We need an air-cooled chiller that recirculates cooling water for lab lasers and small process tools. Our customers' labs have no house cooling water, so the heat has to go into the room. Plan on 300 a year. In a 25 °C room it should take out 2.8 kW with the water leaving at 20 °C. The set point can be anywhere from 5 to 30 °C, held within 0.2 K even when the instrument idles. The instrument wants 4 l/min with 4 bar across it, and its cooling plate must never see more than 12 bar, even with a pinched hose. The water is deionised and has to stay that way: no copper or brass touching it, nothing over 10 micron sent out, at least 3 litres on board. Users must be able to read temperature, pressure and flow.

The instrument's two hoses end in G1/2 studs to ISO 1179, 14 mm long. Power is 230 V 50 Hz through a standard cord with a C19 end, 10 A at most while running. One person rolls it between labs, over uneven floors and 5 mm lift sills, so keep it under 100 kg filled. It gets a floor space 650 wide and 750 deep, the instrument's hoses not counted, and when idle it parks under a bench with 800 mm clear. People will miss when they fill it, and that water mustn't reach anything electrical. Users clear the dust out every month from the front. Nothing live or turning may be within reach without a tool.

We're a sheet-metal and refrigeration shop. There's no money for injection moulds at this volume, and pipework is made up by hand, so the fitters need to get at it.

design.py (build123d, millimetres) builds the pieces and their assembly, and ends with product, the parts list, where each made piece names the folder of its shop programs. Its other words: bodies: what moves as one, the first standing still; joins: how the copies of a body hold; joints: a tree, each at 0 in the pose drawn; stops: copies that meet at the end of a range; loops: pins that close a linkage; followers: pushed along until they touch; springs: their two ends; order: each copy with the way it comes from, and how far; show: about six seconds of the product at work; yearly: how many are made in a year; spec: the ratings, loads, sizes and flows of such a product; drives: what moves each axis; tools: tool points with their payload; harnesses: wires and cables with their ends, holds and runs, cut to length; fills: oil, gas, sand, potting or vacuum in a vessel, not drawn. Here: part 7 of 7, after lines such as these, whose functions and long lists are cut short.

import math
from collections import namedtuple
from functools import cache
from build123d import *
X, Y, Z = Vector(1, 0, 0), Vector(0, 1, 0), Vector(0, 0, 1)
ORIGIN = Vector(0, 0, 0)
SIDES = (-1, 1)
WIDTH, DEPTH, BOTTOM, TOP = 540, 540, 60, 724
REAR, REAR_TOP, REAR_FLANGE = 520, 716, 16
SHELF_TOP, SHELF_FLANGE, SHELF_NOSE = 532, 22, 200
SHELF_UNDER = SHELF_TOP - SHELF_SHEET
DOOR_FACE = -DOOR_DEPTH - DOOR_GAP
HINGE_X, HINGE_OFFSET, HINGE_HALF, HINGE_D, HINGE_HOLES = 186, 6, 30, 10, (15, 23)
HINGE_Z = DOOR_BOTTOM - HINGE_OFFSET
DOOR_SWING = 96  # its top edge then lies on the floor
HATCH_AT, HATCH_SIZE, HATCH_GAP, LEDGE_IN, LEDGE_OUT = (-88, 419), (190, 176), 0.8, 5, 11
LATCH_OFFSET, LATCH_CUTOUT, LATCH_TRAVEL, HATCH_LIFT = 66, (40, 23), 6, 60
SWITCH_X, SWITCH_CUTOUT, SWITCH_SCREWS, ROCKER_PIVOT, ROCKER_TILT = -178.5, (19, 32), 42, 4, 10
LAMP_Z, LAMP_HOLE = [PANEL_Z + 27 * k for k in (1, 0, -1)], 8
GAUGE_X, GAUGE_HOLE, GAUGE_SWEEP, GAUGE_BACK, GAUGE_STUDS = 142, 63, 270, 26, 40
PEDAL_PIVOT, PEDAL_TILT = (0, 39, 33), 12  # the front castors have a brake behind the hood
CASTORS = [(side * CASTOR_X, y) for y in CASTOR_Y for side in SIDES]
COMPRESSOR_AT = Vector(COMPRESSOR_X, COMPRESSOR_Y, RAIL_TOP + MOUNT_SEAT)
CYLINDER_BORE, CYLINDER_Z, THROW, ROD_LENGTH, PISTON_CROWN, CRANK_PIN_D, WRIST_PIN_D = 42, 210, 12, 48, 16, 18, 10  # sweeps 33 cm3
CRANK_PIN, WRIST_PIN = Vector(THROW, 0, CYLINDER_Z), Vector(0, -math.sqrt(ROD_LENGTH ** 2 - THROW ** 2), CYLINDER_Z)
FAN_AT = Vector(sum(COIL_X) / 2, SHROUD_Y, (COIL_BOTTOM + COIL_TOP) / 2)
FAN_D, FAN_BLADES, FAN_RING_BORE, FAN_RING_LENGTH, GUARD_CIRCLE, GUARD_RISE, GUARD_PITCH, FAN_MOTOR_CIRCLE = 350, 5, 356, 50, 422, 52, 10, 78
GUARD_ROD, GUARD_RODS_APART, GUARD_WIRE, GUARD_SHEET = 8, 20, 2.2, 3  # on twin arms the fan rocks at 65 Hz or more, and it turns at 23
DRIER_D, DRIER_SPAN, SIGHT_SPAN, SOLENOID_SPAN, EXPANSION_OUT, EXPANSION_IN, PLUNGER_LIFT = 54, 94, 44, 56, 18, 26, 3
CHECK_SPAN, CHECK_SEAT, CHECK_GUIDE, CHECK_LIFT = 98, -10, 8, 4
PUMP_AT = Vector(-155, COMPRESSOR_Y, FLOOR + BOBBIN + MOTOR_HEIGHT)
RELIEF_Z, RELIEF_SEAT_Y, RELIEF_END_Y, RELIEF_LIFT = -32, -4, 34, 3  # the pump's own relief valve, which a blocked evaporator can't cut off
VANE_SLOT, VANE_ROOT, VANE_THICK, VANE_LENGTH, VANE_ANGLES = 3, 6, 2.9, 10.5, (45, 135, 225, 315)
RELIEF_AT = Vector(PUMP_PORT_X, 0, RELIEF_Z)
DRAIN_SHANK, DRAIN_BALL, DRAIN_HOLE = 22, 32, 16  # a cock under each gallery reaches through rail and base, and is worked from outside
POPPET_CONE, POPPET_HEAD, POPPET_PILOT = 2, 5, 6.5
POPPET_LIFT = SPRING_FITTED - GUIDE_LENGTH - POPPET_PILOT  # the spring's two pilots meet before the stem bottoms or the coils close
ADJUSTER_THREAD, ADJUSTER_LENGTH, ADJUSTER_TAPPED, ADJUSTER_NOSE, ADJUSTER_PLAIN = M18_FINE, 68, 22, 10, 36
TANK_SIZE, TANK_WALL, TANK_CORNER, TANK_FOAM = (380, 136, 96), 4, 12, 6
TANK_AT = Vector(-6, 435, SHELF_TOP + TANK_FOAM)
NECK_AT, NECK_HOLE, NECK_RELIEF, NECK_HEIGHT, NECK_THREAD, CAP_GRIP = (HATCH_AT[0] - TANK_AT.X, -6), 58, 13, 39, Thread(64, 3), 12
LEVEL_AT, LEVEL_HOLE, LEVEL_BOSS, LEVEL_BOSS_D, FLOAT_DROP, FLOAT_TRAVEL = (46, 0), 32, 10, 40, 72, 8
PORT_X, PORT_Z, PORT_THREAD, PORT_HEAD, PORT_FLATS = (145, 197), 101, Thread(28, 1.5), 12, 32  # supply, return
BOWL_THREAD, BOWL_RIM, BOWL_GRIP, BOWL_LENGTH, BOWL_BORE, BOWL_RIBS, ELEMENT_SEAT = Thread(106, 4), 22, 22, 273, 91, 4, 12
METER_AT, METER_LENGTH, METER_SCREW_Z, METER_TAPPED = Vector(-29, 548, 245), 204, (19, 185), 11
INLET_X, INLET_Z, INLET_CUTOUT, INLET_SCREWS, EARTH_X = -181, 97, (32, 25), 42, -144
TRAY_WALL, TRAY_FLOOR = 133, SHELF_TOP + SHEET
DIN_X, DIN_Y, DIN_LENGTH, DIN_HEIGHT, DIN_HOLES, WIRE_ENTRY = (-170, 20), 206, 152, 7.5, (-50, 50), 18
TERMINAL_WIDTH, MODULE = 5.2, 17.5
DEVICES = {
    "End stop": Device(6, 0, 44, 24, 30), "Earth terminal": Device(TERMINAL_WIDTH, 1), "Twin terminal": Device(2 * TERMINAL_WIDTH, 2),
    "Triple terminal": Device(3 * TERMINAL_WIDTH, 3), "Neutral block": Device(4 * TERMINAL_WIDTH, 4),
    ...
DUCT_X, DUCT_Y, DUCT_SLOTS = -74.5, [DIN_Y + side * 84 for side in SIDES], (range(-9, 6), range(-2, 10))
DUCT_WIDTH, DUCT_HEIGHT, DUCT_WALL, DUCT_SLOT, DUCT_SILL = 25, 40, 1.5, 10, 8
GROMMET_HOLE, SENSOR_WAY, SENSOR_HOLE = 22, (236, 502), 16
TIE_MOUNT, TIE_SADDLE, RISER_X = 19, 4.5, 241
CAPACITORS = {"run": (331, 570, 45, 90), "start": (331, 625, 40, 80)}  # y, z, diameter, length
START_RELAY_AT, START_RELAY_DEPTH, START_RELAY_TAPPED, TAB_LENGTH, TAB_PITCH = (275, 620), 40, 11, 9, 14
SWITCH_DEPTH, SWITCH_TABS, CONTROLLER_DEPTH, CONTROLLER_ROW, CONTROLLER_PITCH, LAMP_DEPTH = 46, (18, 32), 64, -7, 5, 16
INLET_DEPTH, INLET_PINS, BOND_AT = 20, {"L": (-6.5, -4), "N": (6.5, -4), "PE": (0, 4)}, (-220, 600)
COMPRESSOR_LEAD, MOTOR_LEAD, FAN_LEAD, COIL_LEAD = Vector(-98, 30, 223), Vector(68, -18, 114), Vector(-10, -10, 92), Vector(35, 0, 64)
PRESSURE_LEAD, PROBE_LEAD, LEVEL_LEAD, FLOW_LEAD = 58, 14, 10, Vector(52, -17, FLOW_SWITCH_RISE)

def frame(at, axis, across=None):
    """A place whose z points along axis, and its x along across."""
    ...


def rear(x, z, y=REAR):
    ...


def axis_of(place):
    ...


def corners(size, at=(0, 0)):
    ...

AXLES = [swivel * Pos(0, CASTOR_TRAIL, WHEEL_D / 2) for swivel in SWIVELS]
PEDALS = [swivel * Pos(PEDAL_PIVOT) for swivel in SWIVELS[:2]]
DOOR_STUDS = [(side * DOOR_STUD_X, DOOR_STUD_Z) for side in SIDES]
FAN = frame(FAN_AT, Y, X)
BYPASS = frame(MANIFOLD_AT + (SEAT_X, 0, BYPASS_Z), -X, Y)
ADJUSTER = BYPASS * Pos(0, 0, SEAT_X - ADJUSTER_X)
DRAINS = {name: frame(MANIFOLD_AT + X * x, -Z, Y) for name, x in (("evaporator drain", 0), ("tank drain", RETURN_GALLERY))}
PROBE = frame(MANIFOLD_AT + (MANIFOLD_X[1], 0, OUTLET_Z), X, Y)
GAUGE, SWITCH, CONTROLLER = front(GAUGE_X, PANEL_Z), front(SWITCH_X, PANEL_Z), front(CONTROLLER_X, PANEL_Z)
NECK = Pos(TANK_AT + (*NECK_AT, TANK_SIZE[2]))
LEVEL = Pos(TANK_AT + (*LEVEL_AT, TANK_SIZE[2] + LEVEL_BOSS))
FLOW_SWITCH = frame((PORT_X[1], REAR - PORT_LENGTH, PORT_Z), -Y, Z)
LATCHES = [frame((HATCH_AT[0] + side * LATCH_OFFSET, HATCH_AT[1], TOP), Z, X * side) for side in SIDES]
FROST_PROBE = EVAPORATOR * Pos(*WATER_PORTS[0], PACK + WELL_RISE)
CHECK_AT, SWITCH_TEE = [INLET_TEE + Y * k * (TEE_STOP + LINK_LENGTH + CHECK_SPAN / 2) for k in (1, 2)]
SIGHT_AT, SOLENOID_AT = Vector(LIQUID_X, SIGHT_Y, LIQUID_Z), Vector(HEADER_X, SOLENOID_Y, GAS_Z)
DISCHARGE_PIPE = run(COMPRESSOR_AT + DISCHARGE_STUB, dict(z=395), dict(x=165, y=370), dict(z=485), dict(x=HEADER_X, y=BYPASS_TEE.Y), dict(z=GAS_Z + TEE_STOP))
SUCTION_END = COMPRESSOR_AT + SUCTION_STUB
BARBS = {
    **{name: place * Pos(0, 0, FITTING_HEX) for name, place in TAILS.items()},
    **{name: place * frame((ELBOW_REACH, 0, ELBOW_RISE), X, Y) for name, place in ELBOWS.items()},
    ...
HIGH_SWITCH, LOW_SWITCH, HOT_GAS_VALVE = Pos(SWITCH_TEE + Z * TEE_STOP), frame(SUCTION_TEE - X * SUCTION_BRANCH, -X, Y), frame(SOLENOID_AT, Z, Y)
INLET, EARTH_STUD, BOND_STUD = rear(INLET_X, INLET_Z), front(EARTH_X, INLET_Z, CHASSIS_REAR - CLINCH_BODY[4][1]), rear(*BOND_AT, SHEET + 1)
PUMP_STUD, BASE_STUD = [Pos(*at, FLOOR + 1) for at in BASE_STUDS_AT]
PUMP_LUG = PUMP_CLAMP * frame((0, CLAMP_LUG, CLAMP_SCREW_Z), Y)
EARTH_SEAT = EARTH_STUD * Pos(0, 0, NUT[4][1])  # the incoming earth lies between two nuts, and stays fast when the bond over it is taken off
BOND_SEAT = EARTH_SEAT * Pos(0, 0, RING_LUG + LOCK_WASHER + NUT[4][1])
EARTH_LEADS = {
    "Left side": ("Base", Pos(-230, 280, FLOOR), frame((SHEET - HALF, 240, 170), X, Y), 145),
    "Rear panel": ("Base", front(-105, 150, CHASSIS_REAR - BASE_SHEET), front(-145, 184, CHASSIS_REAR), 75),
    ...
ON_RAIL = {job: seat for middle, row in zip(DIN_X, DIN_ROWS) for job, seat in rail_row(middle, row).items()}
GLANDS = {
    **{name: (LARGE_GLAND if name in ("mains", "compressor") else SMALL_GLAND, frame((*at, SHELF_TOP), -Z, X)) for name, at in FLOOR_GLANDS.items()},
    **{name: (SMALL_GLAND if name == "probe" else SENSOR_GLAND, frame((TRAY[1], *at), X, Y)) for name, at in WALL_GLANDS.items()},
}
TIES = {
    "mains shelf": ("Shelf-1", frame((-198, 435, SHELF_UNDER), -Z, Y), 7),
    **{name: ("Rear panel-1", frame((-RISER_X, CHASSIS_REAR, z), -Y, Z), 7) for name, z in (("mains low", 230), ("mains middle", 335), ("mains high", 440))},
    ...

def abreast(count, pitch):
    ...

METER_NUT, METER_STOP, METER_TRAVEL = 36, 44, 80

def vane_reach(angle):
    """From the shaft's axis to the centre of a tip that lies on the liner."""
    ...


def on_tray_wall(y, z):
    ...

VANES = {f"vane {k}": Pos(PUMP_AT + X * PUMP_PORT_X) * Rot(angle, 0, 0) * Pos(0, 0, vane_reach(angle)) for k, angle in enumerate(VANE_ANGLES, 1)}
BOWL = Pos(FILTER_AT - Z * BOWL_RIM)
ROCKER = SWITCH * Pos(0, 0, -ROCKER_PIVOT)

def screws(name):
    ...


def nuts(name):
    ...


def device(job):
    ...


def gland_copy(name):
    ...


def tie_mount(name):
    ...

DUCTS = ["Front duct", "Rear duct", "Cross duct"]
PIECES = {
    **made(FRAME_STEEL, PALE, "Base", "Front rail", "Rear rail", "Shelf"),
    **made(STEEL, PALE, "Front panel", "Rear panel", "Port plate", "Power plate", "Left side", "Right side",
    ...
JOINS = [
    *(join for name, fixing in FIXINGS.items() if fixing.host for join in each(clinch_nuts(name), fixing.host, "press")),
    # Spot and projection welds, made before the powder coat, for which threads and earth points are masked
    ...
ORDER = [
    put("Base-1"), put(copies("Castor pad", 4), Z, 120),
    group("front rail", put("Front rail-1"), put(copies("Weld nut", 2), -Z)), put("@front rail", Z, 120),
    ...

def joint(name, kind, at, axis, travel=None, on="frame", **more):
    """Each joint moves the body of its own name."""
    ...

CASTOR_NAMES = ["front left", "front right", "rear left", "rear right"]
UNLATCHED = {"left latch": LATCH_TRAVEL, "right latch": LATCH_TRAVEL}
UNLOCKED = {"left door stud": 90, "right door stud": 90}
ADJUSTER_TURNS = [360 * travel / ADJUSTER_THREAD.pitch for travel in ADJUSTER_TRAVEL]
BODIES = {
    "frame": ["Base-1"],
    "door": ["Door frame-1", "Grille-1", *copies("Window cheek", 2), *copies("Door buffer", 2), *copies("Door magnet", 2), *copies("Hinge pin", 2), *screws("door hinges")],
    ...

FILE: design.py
JOINTS = [
    joint("fan", "hinge", FAN_AT, Y), joint("pump", "hinge", PUMP_AT, X), joint("compressor", "hinge", COMPRESSOR_AT, Z),
    joint("connecting rod", "hinge", COMPRESSOR_AT + CRANK_PIN, Z, on="compressor"),
    joint("piston", "slide", COMPRESSOR_AT + WRIST_PIN, -Y, [ROD_LENGTH + side * THROW + WRIST_PIN.Y for side in SIDES]),
    *(joint(name, "slide", tip.position, axis_of(tip), [vane_reach(end) - vane_reach(angle) for end in (180, 0)], "pump") for (name, tip), angle in zip(VANES.items(), VANE_ANGLES)),
    joint("hot gas valve", "slide", SOLENOID_AT, Z, [0, PLUNGER_LIFT]), joint("check valve", "slide", CHECK_AT, -Y, [0, CHECK_LIFT], holds_by="load"),
    joint("door", "hinge", (0, -HINGE_OFFSET, HINGE_Z), X, [0, DOOR_SWING], after=UNLOCKED, holds_by="hand"),
    *(joint(name, "hinge", (x, DOOR_FACE, z), -Y, [0, 90], "door", holds_by=[f"Door buffer-{k}", f"Door stud-{k}"]) for k, (name, (x, z)) in enumerate(zip(UNLOCKED, DOOR_STUDS), 1)),
    joint("hatch", "slide", (*HATCH_AT, TOP), Z, [0, HATCH_LIFT], after=UNLATCHED, comes_out=True, holds_by="hand"),
    *(joint(name, "slide", latch.position, -Plane(latch).x_dir, [0, LATCH_TRAVEL], "hatch", holds_by=[f"Latch body-{k}", f"Latch slide-{k}"])
      for k, (name, latch) in enumerate(zip(UNLATCHED, LATCHES), 1)),
    joint("filler cap", "screw", NECK.position, Z, [0, 360 * CAP_GRIP / NECK_THREAD.pitch], pitch=NECK_THREAD.pitch, comes_out=True),
    joint("filter bowl", "screw", BOWL.position, -Z, [0, 360 * BOWL_GRIP / BOWL_THREAD.pitch], pitch=BOWL_THREAD.pitch, comes_out=True),
    joint("rocker", "hinge", ROCKER.position, X, [0, 2 * ROCKER_TILT], holds_by=["Main switch-1", "Switch rocker-1"]),
    joint("pointer", "hinge", GAUGE.position, Y, [0, GAUGE_SWEEP], holds_by="load"),
    joint("level float", "slide", LEVEL.position, Z, [0, FLOAT_TRAVEL], holds_by="load"),
    joint("meter float", "slide", METER_AT, Z, [0, METER_TRAVEL], holds_by="load"),
    joint("bypass poppet", "slide", BYPASS.position, -X, [0, POPPET_LIFT], holds_by="load"),
    joint("bypass adjuster", "screw", ADJUSTER.position, X, ADJUSTER_TURNS, pitch=ADJUSTER_THREAD.pitch, holds_by=["Adjuster nut-1", "Bypass adjuster-1"]),
    joint("relief valve", "slide", PUMP_AT + RELIEF_AT, Y, [0, RELIEF_LIFT], holds_by="load"),
    *(joint(name, "hinge", cock.position - Z * DRAIN_BALL, Z, [0, 90], holds_by=[f"Drain valve-{k}", f"Drain lever-{k}"]) for k, (name, cock) in enumerate(DRAINS.items(), 1)),
    *(joint(f"{name} swivel", "hinge", (*at, BOTTOM), Z) for name, at in zip(CASTOR_NAMES, CASTORS)),
    *(joint(f"{name} wheel", "hinge", axle.position, Plane(axle).x_dir, on=f"{name} swivel") for name, axle in zip(CASTOR_NAMES, AXLES)),  # both wheels as one
    *(joint(f"{name} brake", "hinge", pedal.position, -Plane(pedal).x_dir, [0, 2 * PEDAL_TILT], f"{name} swivel", holds_by=[f"Castor hood-{k}", f"Castor pedal-{k}"])
      for k, (name, pedal) in enumerate(zip(CASTOR_NAMES, PEDALS), 1)),
]


# ---------------------------------------------------------------- wiring

# Supplies
#   230 V 50 Hz, 9 A: C20 inlet, terminals, two-pole 13 A rocker breaker; a C4 breaker for pump and fan, a C2 breaker for the controls.
#   Earth: inlet, stud beside it, and from there the base and the earth terminals on the rail; these serve each motor, the valve coil and the front panel, and the base the pump head.
#   The rails' screws earth the tray; shelf, splash lid, back, sides and top have a lead each. Door and hatch lie outside earthed metal.
#   24 V DC, 0.6 A: rail power supply behind the control breaker, for the alarm board, lamps, pump relay, pressure switches and restart timer.
# Loads and inputs, and the cable that reaches each through its gland in the tray
#   Compressor 6 A: two poles of the contactor, start relay, start and run capacitors; 4 x 1.5.    Fan 0.65 A: third pole; 3 x 0.75.
#   Pump motor 1.9 A: pump relay, which the alarm board holds in while the level is good; 3 x 0.75.
#   Hot gas valve 10 W: solid-state relay, pulsed by the controller; 3 x 0.75.
#   High and low pressure switches: in series with the restart timer's coil, and watched by the alarm board; 2 x 0.75 each.
#   Pt100 probe: controller input; 3 x 0.25 screened.    Level switch, flow switch and frost probe: alarm board inputs; 2 x 0.25 each.
#   Temperature, level and flow lamps: alarm board outputs, lit while all is well; their own leads.
# Protection
#   The contactor's coil is fed from the pump's live through the timer, which is on only while level, flow and both pressures are good.
#   The compressor starts 5 seconds after they are, but not within a minute of its last stop; the timer counts that minute without supply too.
#   A pressure switch that opens, or water under 2 C in the evaporator, latches only the compressor off: the pump runs on, the level lamp alone is lit
#   and the buzzer sounds, until the rocker has been off for 10 seconds or the board's reset button is held.
#   Water that stays over 50 C for about a minute stops the pump until it has cooled. Each switch-on allows that time again, so the chiller can cool itself down.
# Two wires at one terminal share a twin ferrule, a larger ring or a piggyback receptacle.

FRONT, BACK = 0, 1
DUCT_Z = TRAY_FLOOR + DUCT_HEIGHT / 2
EARTH = "green-yellow"


def wire_end(copy, by, place, pins, out=None):
    """Single wire ends at places (x, y) on the face that lies at place."""
    points = {pin: (place * Pos(*at)).position for pin, at in pins.items()}
    return {"on": copy, "by": by, "at": sum(points.values(), ORIGIN) / len(points), "out": axis_of(place) if out is None else out, "pins": points}


def in_row(names, pitch, middle=(0, 0)):
    return {name: (middle[0] + x, middle[1]) for name, x in zip(names.split(), abreast(len(names.split()), pitch))}


def terminals(job, side, names, shift=0):
    """Ferrules in one end of a rail device, from left to right; shift moves them by so many poles from its middle."""
    piece, place = ON_RAIL[job]
    width, poles, length, *_ = DEVICES[piece]
    face = place * frame((0, SIDES[side] * length / 2, WIRE_ENTRY), Y * SIDES[side], X)
    return wire_end(device(job), "ferrule", face, in_row(names, width / poles, (shift * width / poles, 0)))


def controller_terminals(names, shift):
    return wire_end("Controller-1", "ferrule", CONTROLLER * Pos(0, CONTROLLER_ROW, -CONTROLLER_DEPTH), in_row(names, CONTROLLER_PITCH, (shift * CONTROLLER_PITCH, 0)), Y)


def wall_tabs(copy, at, depth, names):
    return wire_end(copy, "spade 6.3", on_tray_wall(*at) * Pos(0, 0, depth + TAB_LENGTH), in_row(names, TAB_PITCH))


def lead(copy, place):
    return {"on": copy, "by": "lead", "at": place.position, "out": axis_of(place)}


def plug(ref):
    return {"board": "Alarm board-1", "ref": ref}


def in_gland(name):
    gland, place = GLANDS[name]
    return {"by": gland_copy(name), "at": (place * Pos(0, 0, gland.height / 2 + 3)).position, "along": axis_of(place)}


def tied(*names):
    return {name: {"tie": tie_mount(name), "at": (TIES[name][1] * Pos(0, 0, TIE_SADDLE + TIES[name][2] / 2)).position, "along": Plane(TIES[name][1]).x_dir} for name in names}


def unit_cable(job, title, kind, unit, cores, tail, way, holds=None):
    """A unit's cable: from its terminals by the free length tail to its gland, and on by way. cores: net, pin, colour, amps."""
    pins = [pin for _, pin, *_ in cores]
    return {"name": title, "after": "@back",
            "ends": {"rail": terminals(job, BACK, " ".join(pins), -0.5 * ("PE" in pins)), "unit": unit},
            "holds": {"gland": in_gland(job), **tied(*(name for name in TIES if name in way)), **(holds or {})},
            "runs": [["rail", tail, "gland", *way, "unit"]],
            "cables": [{"kind": kind, "from": "rail", "to": "unit", "cores": [[net, pin, str(k), colour, amps] for k, (net, pin, colour, amps) in enumerate(cores, 1)]}]}


def three_cores(live, amps, neutral="N"):
    return [("PE", "PE", EARTH, 0), (neutral, "N", "blue", amps), (live, "L", "brown", amps)]


CABLE_ROD = FAN * Rot(0, 0, -135) * Pos(0, -GUARD_RODS_APART / 2, GUARD_RISE + GUARD_SHEET + GUARD_ROD + 2)  # the fan's cable lies on the back of this rod
UNIT_CABLES = [
    unit_cable("compressor", "Compressor", "4x1.5 cable", lead("Compressor-1", Pos(COMPRESSOR_AT + COMPRESSOR_LEAD)),
               [("PE", "PE", EARTH, 0), ("RUN", "R", "blue", 6), ("START", "S", "black", 2), ("COMMON", "C", "brown", 6)], 76, [350]),
    unit_cable("fan", "Fan", "3x0.75 cable", lead("Fan motor-1", FAN * Pos(FAN_LEAD)), three_cores("FAN", 0.65), 74, [158, "guard rim", 71, "guard hub", 134],
               {name: {"tie": "Fan guard-1", "at": (CABLE_ROD * Pos(radius, 0)).position, "along": (Z - X).normalized()}
                for name, radius in (("guard rim", 179), ("guard hub", 109))}),
    unit_cable("pump", "Pump", "3x0.75 cable", lead("Pump motor-1", Pos(PUMP_AT + MOTOR_LEAD)), three_cores("PUMP", 1.9), 110, [295]),
    unit_cable("valve", "Hot gas valve", "3x0.75 cable", lead("Valve coil-1", HOT_GAS_VALVE * Pos(COIL_LEAD)), three_cores("VALVE", 0.1), 110,
               [150, "valve 3", 102, "valve 2", 102, "valve 1", 110]),
    unit_cable("high", "High pressure switch", "2x0.75 cable", lead("High pressure switch-1", HIGH_SWITCH * Pos(0, 0, PRESSURE_LEAD)),
               [("+24V", "1", "brown", 0.02), ("HIGH_OK", "2", "black", 0.02)], 74, [135, "high 3", 120, "high 2", 120, "high 1", 100]),
    unit_cable("low", "Low pressure switch", "2x0.75 cable", lead("Low pressure switch-1", LOW_SWITCH * Pos(0, 0, PRESSURE_LEAD)),
               [("HIGH_OK", "1", "brown", 0.02), ("CHAIN", "2", "black", 0.02)], 110, [135, "low 1", 94]),
]

MAINS = {
    "name": "Mains", "after": "@back",
    "ends": {"rail": terminals("mains", BACK, "PE N L", -0.5),
             "strip": {"by": "strip", "at": (-200, 478, 160), "along": (0.5, -0.3, -0.8)},
             "inlet": wire_end("Mains inlet-1", "flag 6.3", INLET * Pos(0, 0, -INLET_DEPTH - TAB_LENGTH), INLET_PINS, -Z),
             "stud": {"on": screws("earth")[0], "by": "ring M4", "at": EARTH_SEAT.position, "out": (-0.6, 0, 0.8), "row": -Y}},
    "holds": {"gland": in_gland("mains"), **tied("mains shelf", "mains high", "mains middle", "mains low"), "fork": {"at": (-184, 470, 128), "along": (0.2, 0, -1)}},
    "runs": [["rail", 110, "gland", 150, "mains shelf", 140, "mains high", 106, "mains middle", 106, "mains low", 93, "strip"],
             {"via": ["strip", 39, "fork", 95, (INLET_X, 481, 71), "inlet"], "cover": "sleeve"}, ["fork", 105, (-170, 492, 140), "stud"]],
    "cables": [{"kind": "3x1.5 cable", "from": "rail", "to": "strip", "cores": [[net, pin, pin, colour, amps] for net, pin, colour, amps in three_cores("L_IN", 9, "N_IN")]}],
    "wires": [["L_IN", "strip.L", "inlet.L", "1.5 mm2 brown", 9], ["N_IN", "strip.N", "inlet.N", "1.5 mm2 blue", 9],
              ["PE", "strip.PE", "stud.1", f"1.5 mm2 {EARTH}"], ["PE", "inlet.PE", "stud.1", f"1.5 mm2 {EARTH}"]],
}

BASE_BOND = {  # across the powder coat
    "name": "Base bond", "after": "@power plate",
    "ends": {"inlet": {"on": screws("earth")[0], "by": "ring M4", "at": BOND_SEAT.position, "out": (0.6, 0, -0.8), "row": -Y, "after": nuts("inlet earth")[0]},
             "base": {"on": "Earth stud-3", "by": "ring M4", "at": BASE_STUD.position, "out": -X, "row": Z}},
    "runs": [["inlet", 87, "base"]],
    "wires": [["PE", "inlet.1", "base.1", f"1.5 mm2 {EARTH}"]],
}

PUMP_BOND = {  # a free loop across the rubber bobbins
    "name": "Pump bond", "after": "@pump",
    "ends": {"pump": {"on": screws("pump clamp")[0], "by": "ring M4", "at": PUMP_LUG.position, "out": Y, "row": Z},
             "base": {"on": "Earth stud-2", "by": "ring M4", "at": PUMP_STUD.position, "out": X, "row": Z}},
    "runs": [["pump", 135, "base"]],
    "wires": [["PE", "pump.1", "base.1", f"2.5 mm2 {EARTH}"]],
}

COVER_BONDS = [
    {"name": f"{cover} bond", "after": "@back",
     "ends": {name: wire_end(f"Earth tab-{2 * k + n}", "spade 6.3", place * Pos(0, 0, TAB_LENGTH), {"1": (0, 0)}) for n, name, place in ((1, "source", start), (2, "cover", end))},
     "runs": [["source", length, "cover"]],
     "wires": [["PE", "source.1", "cover.1", f"1.5 mm2 {EARTH}"]]}
    for k, (cover, (_, start, end, length)) in enumerate(EARTH_LEADS.items())
]

# The panel's wires leave a duct by a slot: the end that they reach, the duct, the slot and the free length
TAPS = {
    "mains": (terminals("mains", FRONT, "PE N L", -0.5), FRONT, -9, 70),
    "fan": (terminals("fan", FRONT, "N L"), FRONT, -8, 60),
    "pump": (terminals("pump", FRONT, "N L"), FRONT, -7, 60),
    "compressor": (terminals("compressor", FRONT, "R S C"), FRONT, -6, 58),
    "valve": (terminals("valve", FRONT, "N L"), FRONT, -5, 60),
    "neutral": (terminals("neutral", FRONT, "1 2 3 4"), FRONT, -2, 59),
    "motor_in": (terminals("motor breaker", FRONT, "1"), FRONT, 2, 40),
    "control_in": (terminals("control breaker", FRONT, "1"), FRONT, 3, 40),
    "line": (terminals("contactor", FRONT, "1 3", -1), FRONT, 4, 40),
    "coil": (terminals("contactor", FRONT, "5 A1", 1), FRONT, 5, 51),
    "neutral_out": (terminals("neutral", BACK, "5 6 7 8"), BACK, -2, 70),
    "motor_out": (terminals("motor breaker", BACK, "2"), BACK, 2, 40),
    "control_out": (terminals("control breaker", BACK, "2"), BACK, 3, 40),
    "load": (terminals("contactor", BACK, "2 4", -1), BACK, 4, 40),
    "coil_out": (terminals("contactor", BACK, "6 A2", 1), BACK, 5, 40),
    "pump_relay": (terminals("pump relay", BACK, "11 14"), BACK, 6, 40),
    "valve_relay": (terminals("valve relay", BACK, "1 2"), BACK, 7, 40),
    "supply": (terminals("supply", BACK, "L N"), BACK, 8, 40),
    "timer": (terminals("timer", BACK, "15 18"), BACK, 9, 51),
}
# Spurs leave by the duct's outer wall: end, duct, slot, free length, and where the fitter leads them
SPURS = {
    "bond": ({"on": "Earth stud-1", "by": "ring M4", "at": BOND_STUD.position, "out": -Z, "row": Y}, FRONT, -8, 150, [(-218, 30, 550)]),
    "switch": (wire_end("Main switch-1", "spade 6.3", SWITCH * Pos(0, 0, -SWITCH_DEPTH - TAB_LENGTH), dict(zip("2143", corners(SWITCH_TABS))), Y), FRONT, -6, 145,
               [(SWITCH_X, 88, 570), (SWITCH_X, 112, 606)]),
    "controller": (controller_terminals("L N", -5), FRONT, -3, 110, [(-125, 92, 575), (-124, 96, 605)]),
    "run": (wall_tabs("Run capacitor-1", CAPACITORS["run"][:2], CAPACITORS["run"][3], "1 2"), BACK, 1, 75, []),
    "start": (wall_tabs("Start capacitor-1", CAPACITORS["start"][:2], CAPACITORS["start"][3], "1 2"), BACK, -1, 103, ["tray back", 24, "fork", 66]),
}
START_RELAY_TABS = wall_tabs("Start relay-1", START_RELAY_AT, START_RELAY_DEPTH, "1 2 5")  # its wires branch off at the tray's back
HEAVY, LIGHT = "1.5 mm2", "0.75 mm2"
PANEL_NETS = [  # net, size and colour, amps, and the terminals that its wires link in turn
    ("PE", f"{HEAVY} {EARTH}", 0, "mains.PE bond.1"),
    ("L_IN", f"{HEAVY} brown", 9, "mains.L switch.1"), ("N_IN", f"{HEAVY} blue", 9, "mains.N switch.3"),
    ("L", f"{HEAVY} brown", 9, "switch.2 line.1"), ("L", f"{HEAVY} brown", 3, "line.1 control_in.1 motor_in.1"),
    ("N", f"{HEAVY} blue", 9, "switch.4 neutral.1"), ("N", f"{HEAVY} blue", 6, "neutral_out.5 line.3"),
    ("N", f"{LIGHT} blue", 0.65, "neutral.2 fan.N"), ("N", f"{LIGHT} blue", 1.9, "neutral.3 pump.N"), ("N", f"{LIGHT} blue", 0.1, "neutral.4 valve.N"),
    ("N", f"{LIGHT} blue", 0.05, "neutral_out.6 coil_out.A2"), ("N", f"{LIGHT} blue", 0.1, "neutral_out.7 supply.N"), ("N", f"{LIGHT} blue", 0.05, "neutral_out.8 controller.N"),
    ("MOTORS", f"{LIGHT} brown", 1.9, "motor_out.2 pump_relay.11"), ("MOTORS", f"{LIGHT} brown", 0.65, "motor_out.2 coil.5"),
    ("PUMP", f"{LIGHT} black", 1.9, "pump_relay.14 pump.L"), ("FAN", f"{LIGHT} black", 0.65, "coil_out.6 fan.L"),
    ("PUMP", f"{LIGHT} red", 0.05, "pump_relay.14 timer.15"), ("COOL", f"{LIGHT} red", 0.05, "timer.18 coil.A1"),
    ("CONTROL", f"{LIGHT} red", 0.2, "controller.L control_out.2 valve_relay.1 supply.L"), ("VALVE", f"{LIGHT} red", 0.1, "valve_relay.2 valve.L"),
    ("COMMON", f"{HEAVY} black", 6, "load.2 compressor.C"), ("COMMON", f"{HEAVY} black", 0.05, "load.2 start_relay.5"),
    ("RUN", f"{HEAVY} blue", 6, "load.4 compressor.R"), ("RUN", f"{HEAVY} blue", 2, "load.4 run.1 start.1"),
    ("START", f"{HEAVY} grey", 2, "compressor.S run.2 start_relay.2"), ("BOOST", f"{HEAVY} black", 0, "start.2 start_relay.1"),
]


def in_duct(duct, slot, aside=0):
    return Vector(DUCT_X + slot * MODULE, DUCT_Y[duct] + SIDES[duct] * aside, DUCT_Z)


def panel_harness():
    """A trunk in each duct, with a breakout at every slot that is used; its last branch is the trunk itself."""
    branches = {**TAPS, **SPURS}
    ends = {**{name: end for name, (end, *_) in branches.items()}, "start_relay": START_RELAY_TABS}
    holds = {**tied("tray back"), "fork": {"at": (-58, 345, 619), "along": (0.9, -0.35, 0.25)}}
    runs = [{"via": [f"{FRONT}/0", DUCT_Y[BACK] - DUCT_Y[FRONT] + 1, in_duct(FRONT, 0, -20), in_duct(BACK, 0, -20), f"{BACK}/0"], "in": "Cross duct-1"}, ["fork", 126, "start_relay"]]
    for duct in (FRONT, BACK):
        slots = sorted({0, *(slot for _, side, slot, *_ in branches.values() if side == duct)})[1:-1]
        holds |= {f"{duct}/{slot}": {"at": in_duct(duct, slot), "along": X} for slot in slots}
        runs += [{"via": [f"{duct}/{a}", (b - a) * MODULE, f"{duct}/{b}"], "in": f"{DUCTS[duct]}-1"} for a, b in zip(slots, slots[1:])]
        for name, (_, side, slot, length, *spur) in branches.items():
            if side == duct:
                way = [in_duct(duct, slot, DUCT_WIDTH / 2), *spur[0]] if spur else [in_duct(duct, slot, -DUCT_WIDTH / 2)]
                runs.append([f"{duct}/{min(max(slot, slots[0]), slots[-1])}", length, *way, name])
    wires = [[net, a, b, wire, amps] for net, wire, amps, links in PANEL_NETS for a, b in zip(links.split(), links.split()[1:])]
    return {"name": "Panel", "after": "@back", "ends": ends, "holds": holds, "runs": runs, "wires": wires}


def sensor_cable(net, start="switch", end="board"):
    return {"kind": "2x0.25 cable", "from": start, "to": end, "cores": [[net, "1", "1", "brown", 0.003], ["GND", "2", "2", "white", 0.003]]}


LAMP_NETS = ["TEMP_LAMP", "LEVEL_LAMP", "FLOW_LAMP"]
LOW_VOLTAGE = [
    {"name": "Relays", "after": "@back",
     "ends": {"board": plug("J1"), "pump": terminals("pump relay", FRONT, "A1 A2"), "valve": terminals("valve relay", FRONT, "A1 A2"), "supply": terminals("supply", FRONT, "P M"),
              "timer": terminals("timer", FRONT, "A1 A2")},
     "holds": {"fork": {"at": (48, 112, 580), "along": Y}},
     "runs": [["board", 34, "fork"], *(["fork", 60, end] for end in ("pump", "valve", "supply")), ["fork", 68, "timer"]],
     "wires": [["+24V", "board.1", "pump.A1", "AWG22 red", 0.02], ["PUMP_COIL", "board.2", "pump.A2", "AWG22 violet", 0.02],
               ["SSR_P", "board.3", "valve.A1", "AWG22 orange", 0.02], ["SSR_M", "board.4", "valve.A2", "AWG22 white", 0.02],
               ["+24V_IN", "board.5", "supply.P", "AWG22 red", 0.1], ["GND", "board.6", "supply.M", "AWG22 black", 0.1],
               ["CHAIN", "board.7", "timer.A1", "AWG22 yellow", 0.02], ["TIMER_COIL", "board.8", "timer.A2", "AWG22 grey", 0.02]]},
    {"name": "Pressure chain", "after": "@back",
     "ends": {"board": plug("J6"), "high": terminals("high", FRONT, "1 2"), "low": terminals("low", FRONT, "1 2")},
     "holds": {"fork": {"at": (-130, 132, 583), "along": (-0.6, 0.8, 0)}},
     "runs": [{"via": ["board", 145, (-80, 90, 583), "fork"], "cover": "sleeve"}, ["fork", 58, "high"], ["fork", 58, "low"]],
     "wires": [["+24V", "board.3", "high.1", "AWG24 red", 0.02], ["HIGH_OK", "high.2", "low.1", "AWG24 orange", 0.02], ["CHAIN", "low.2", "board.1", "AWG24 yellow", 0.02]]},
    {"name": "Controller outputs", "after": "@back",
     "ends": {"board": plug("J2"), "controller": controller_terminals("5 6 7 8", 0)},
     "runs": [{"via": ["board", 150, (-60, 105, 614), "controller"], "cover": "sleeve"}],
     "wires": [[net, f"board.{k}", f"controller.{k + 4}", f"AWG22 {colour}", 0.02]
               for k, (net, colour) in enumerate((("SSR_P", "orange"), ("SSR_M", "white"), ("TEMP", "yellow"), ("GND", "black")), 1)]},
    {"name": "Lamps", "after": "@back",
     "ends": {"board": plug("J5"), **{f"lamp{k}": lead(f"Lamp-{k}", rear(0, z, LAMP_DEPTH)) for k, z in enumerate(LAMP_Z, 1)}},
     "holds": {"fork": {"at": (0, 52, 574), "along": Z}},
     "runs": [["board", 26, "fork"], ["fork", 95, "lamp1"], ["fork", 70, "lamp2"], ["fork", 44, "lamp3"]],
     "wires": [wire for k, net in enumerate(LAMP_NETS, 1)
               for wire in (["+24V", f"board.{2 * k - 1}", f"lamp{k}.1", "AWG24 red", 0.02], [net, f"board.{2 * k}", f"lamp{k}.2", "AWG24 black", 0.02])]},

    {"name": "Probe and flow switch", "after": "@back",
     "ends": {"probe": lead("Temperature probe-1", PROBE * Pos(0, 0, PROBE_LEAD)), "controller": controller_terminals("10 11 12", 4.5),
              "switch": lead("Flow switch-1", FLOW_SWITCH * frame(FLOW_LEAD, X)), "board": {**plug("J4"), "fitted_in_place": True},
              "frost": lead("Frost probe-1", FROST_PROBE * Pos(0, 0, PROBE_LEAD)), "frost_plug": {**plug("J7"), "fitted_in_place": True}},
     "holds": {**tied("probe 1", "probe 2", "riser 1", "riser 2", "riser 3", "shelf 1", "shelf 2", "shelf 3", "shelf 4"), **{f"{name} gland": in_gland(name) for name in ("probe", "flow", "frost")}},
     "runs": [["probe", 145, "probe 1", 91, "probe 2"], ["frost", 200, (92, 470, 195), "probe 2"], ["probe 2", 140, "riser 1"], ["switch", 115, "riser 1"],
              ["riser 1", 121, "riser 2", 121, "riser 3", 144, (*SENSOR_WAY, SHELF_UNDER - 10), (*SENSOR_WAY, SHELF_TOP + 10), "shelf 1", 136, "shelf 2", 126, "shelf 3"],
              ["shelf 3", 148, "probe gland", 225, "controller"], ["shelf 3", 148, "flow gland", 71, "board"], ["shelf 3", 73, "shelf 4", 118, "frost gland", 71, "frost_plug"]],
     "cables": [{"kind": "3x0.25 screened cable", "from": "probe", "to": "controller",
                 "cores": [["PT_A", "1", "10", "white", 0.001], ["PT_B", "2", "11", "red", 0.001], ["PT_SENSE", "3", "12", "red", 0.001]]},
                sensor_cable("FLOW"), sensor_cable("FROST", "frost", "frost_plug")]},
    {"name": "Level switch", "after": "@back",
     "ends": {"switch": lead("Level switch-1", LEVEL * Pos(0, 0, LEVEL_LEAD)), "board": {**plug("J3"), "fitted_in_place": True}},
     "holds": {**tied("tank", "wall 1", "wall 2", "wall 3"), "gland": in_gland("level")},
     "runs": [["switch", 172, "tank", 148, "wall 1", 105, "wall 2", 76, "wall 3", 145, (155, 95, 575), "gland", 71, "board"]], "cables": [sensor_cable("LEVEL")]},
]
HARNESSES = [MAINS, BASE_BOND, PUMP_BOND, *COVER_BONDS, *UNIT_CABLES, panel_harness(), *LOW_VOLTAGE]

product = {
    "name": "Recirculating water chiller, 3.2 kW",
    "yearly": 300,
    "pieces": PIECES,
    "bodies": BODIES,
    "joins": JOINS,
    "joints": JOINTS,
    "stops": [
        *({"joint": "bypass adjuster", "at": end, "between": ["Bypass adjuster-1", *screws("adjuster stop")]} for end in ADJUSTER_TURNS),
        *({"joint": "bypass poppet", "at": end, "between": ["Bypass poppet-1", other]} for end, other in ((0, "Manifold-1"), (POPPET_LIFT, "Bypass adjuster-1"))),
    ],
    "loops": [{"between": ["connecting rod", "piston"], "at": COMPRESSOR_AT + WRIST_PIN, "axis": Z}],
    "followers": [{"joint": name, "between": [BODIES[name][0], "Pump head-1"], "toward": 1} for name in VANES],  # flung out against the liner
    "springs": [{"copy": "Bypass spring-1", "from": ["bypass poppet", (BYPASS * Pos(0, 0, POPPET_HEAD)).position], "to": ["bypass adjuster", ADJUSTER.position]}],
    "drives": [
        {"joint": "fan", "by": ["Fan motor-1", "Fan impeller-1"], "rated": 0.5, "peak": 0.8, "speed": 1400 * 6, "brake": False},
        {"joint": "pump", "by": ["Pump motor-1", "Motor shaft-1"], "rated": 1.65, "peak": 3, "speed": 1425 * 6, "brake": False},
        {"joint": "compressor", "by": ["Compressor-1", "Compressor rotor-1"], "rated": 3.3, "peak": 8, "speed": 2900 * 6, "brake": False},
        {"joint": "hot gas valve", "by": ["Hot gas valve-1", "Valve plunger-1"], "rated": 20, "peak": 25, "speed": 100, "brake": False},
    ],
    "tools": [{"on": "Tank-1", "at": TANK_AT + Z * TANK_SIZE[2] / 2, "payload_kg": 4}],
    "fills": [{"in": "Tank-1", "of": "water", "litres": 3.5}],
    "harnesses": HARNESSES,
    "order": ORDER,
    "show": [
        {"light": True, "seconds": 0.3},
        {"move": {"fan": 720, "pump": 720, "compressor": 1440, "check valve": CHECK_LIFT, "pointer": 135, "meter float": 40, "level float": FLOAT_TRAVEL, **UNLOCKED, **UNLATCHED}, "seconds": 1.5, "steady": True},
        {"move": {"fan": 1440, "pump": 1440, "compressor": 2880, "hot gas valve": PLUNGER_LIFT, "check valve": 0, "door": 80, "hatch": HATCH_LIFT}, "seconds": 1.5, "steady": True},
        {"move": {"fan": 2160, "pump": 2160, "compressor": 4320, "hot gas valve": 0, "check valve": CHECK_LIFT, "bypass poppet": POPPET_LIFT, "filler cap": 720}, "seconds": 1.5, "steady": True},
        {"move": {"fan": 2880, "pump": 2880, "compressor": 5760, "bypass poppet": 0, "filler cap": 0, "door": 0, "hatch": 0}, "seconds": 1.5, "steady": True},
    ],
    "spec": {
        "size": [WIDTH, None, TOP],
        "grams": 88500,
        "volts": 230, "watts": 1900, "bar": 10, "range_c": [4, 35], "rpm": 2900,
        "loads": [{"in": "Manifold-1", "bar": 10}, {"in": "Hairpin-1", "bar": 18}, {"in": "Discharge pipe-1", "bar": 18}, {"in": "Suction pipe-1", "bar": 10}, {"in": "Suction loop-1", "bar": 10}],
        "flows": [
            {"of": "water", "bar": 0.5, "in": (PORT_X[1], REAR, PORT_Z), "out": BARBS["pump in"].position, "bore": 6},
            {"of": "water", "bar": 10, "in": BARBS["pump out"].position, "out": (PORT_X[0], REAR, PORT_Z), "open": {"meter float": METER_TRAVEL / 2}},
            *({"of": "water", "bar": bar, "in": BARBS[source].position, "out": (cock * Pos(20, 0, DRAIN_BALL)).position, "open": {name: 90}, "shut": {name: 0}, "bore": 5}
              for (name, cock), (source, bar) in zip(DRAINS.items(), (("evaporator out", 10), ("bypass", 0.1)))),
            {"of": "refrigerant R134a", "bar": 16, "in": DISCHARGE_PIPE[0] + Z * 20, "out": SUCTION_END + Z * 20, "open": {"check valve": CHECK_LIFT}},  # under 4 bar past the expansion valve
        ],
        "mates": [[f"Water port-{k}", "G1/2", (x, REAR + PORT_HEAD, PORT_Z), Y] for k, x in enumerate(PORT_X, 1)],
    },
}
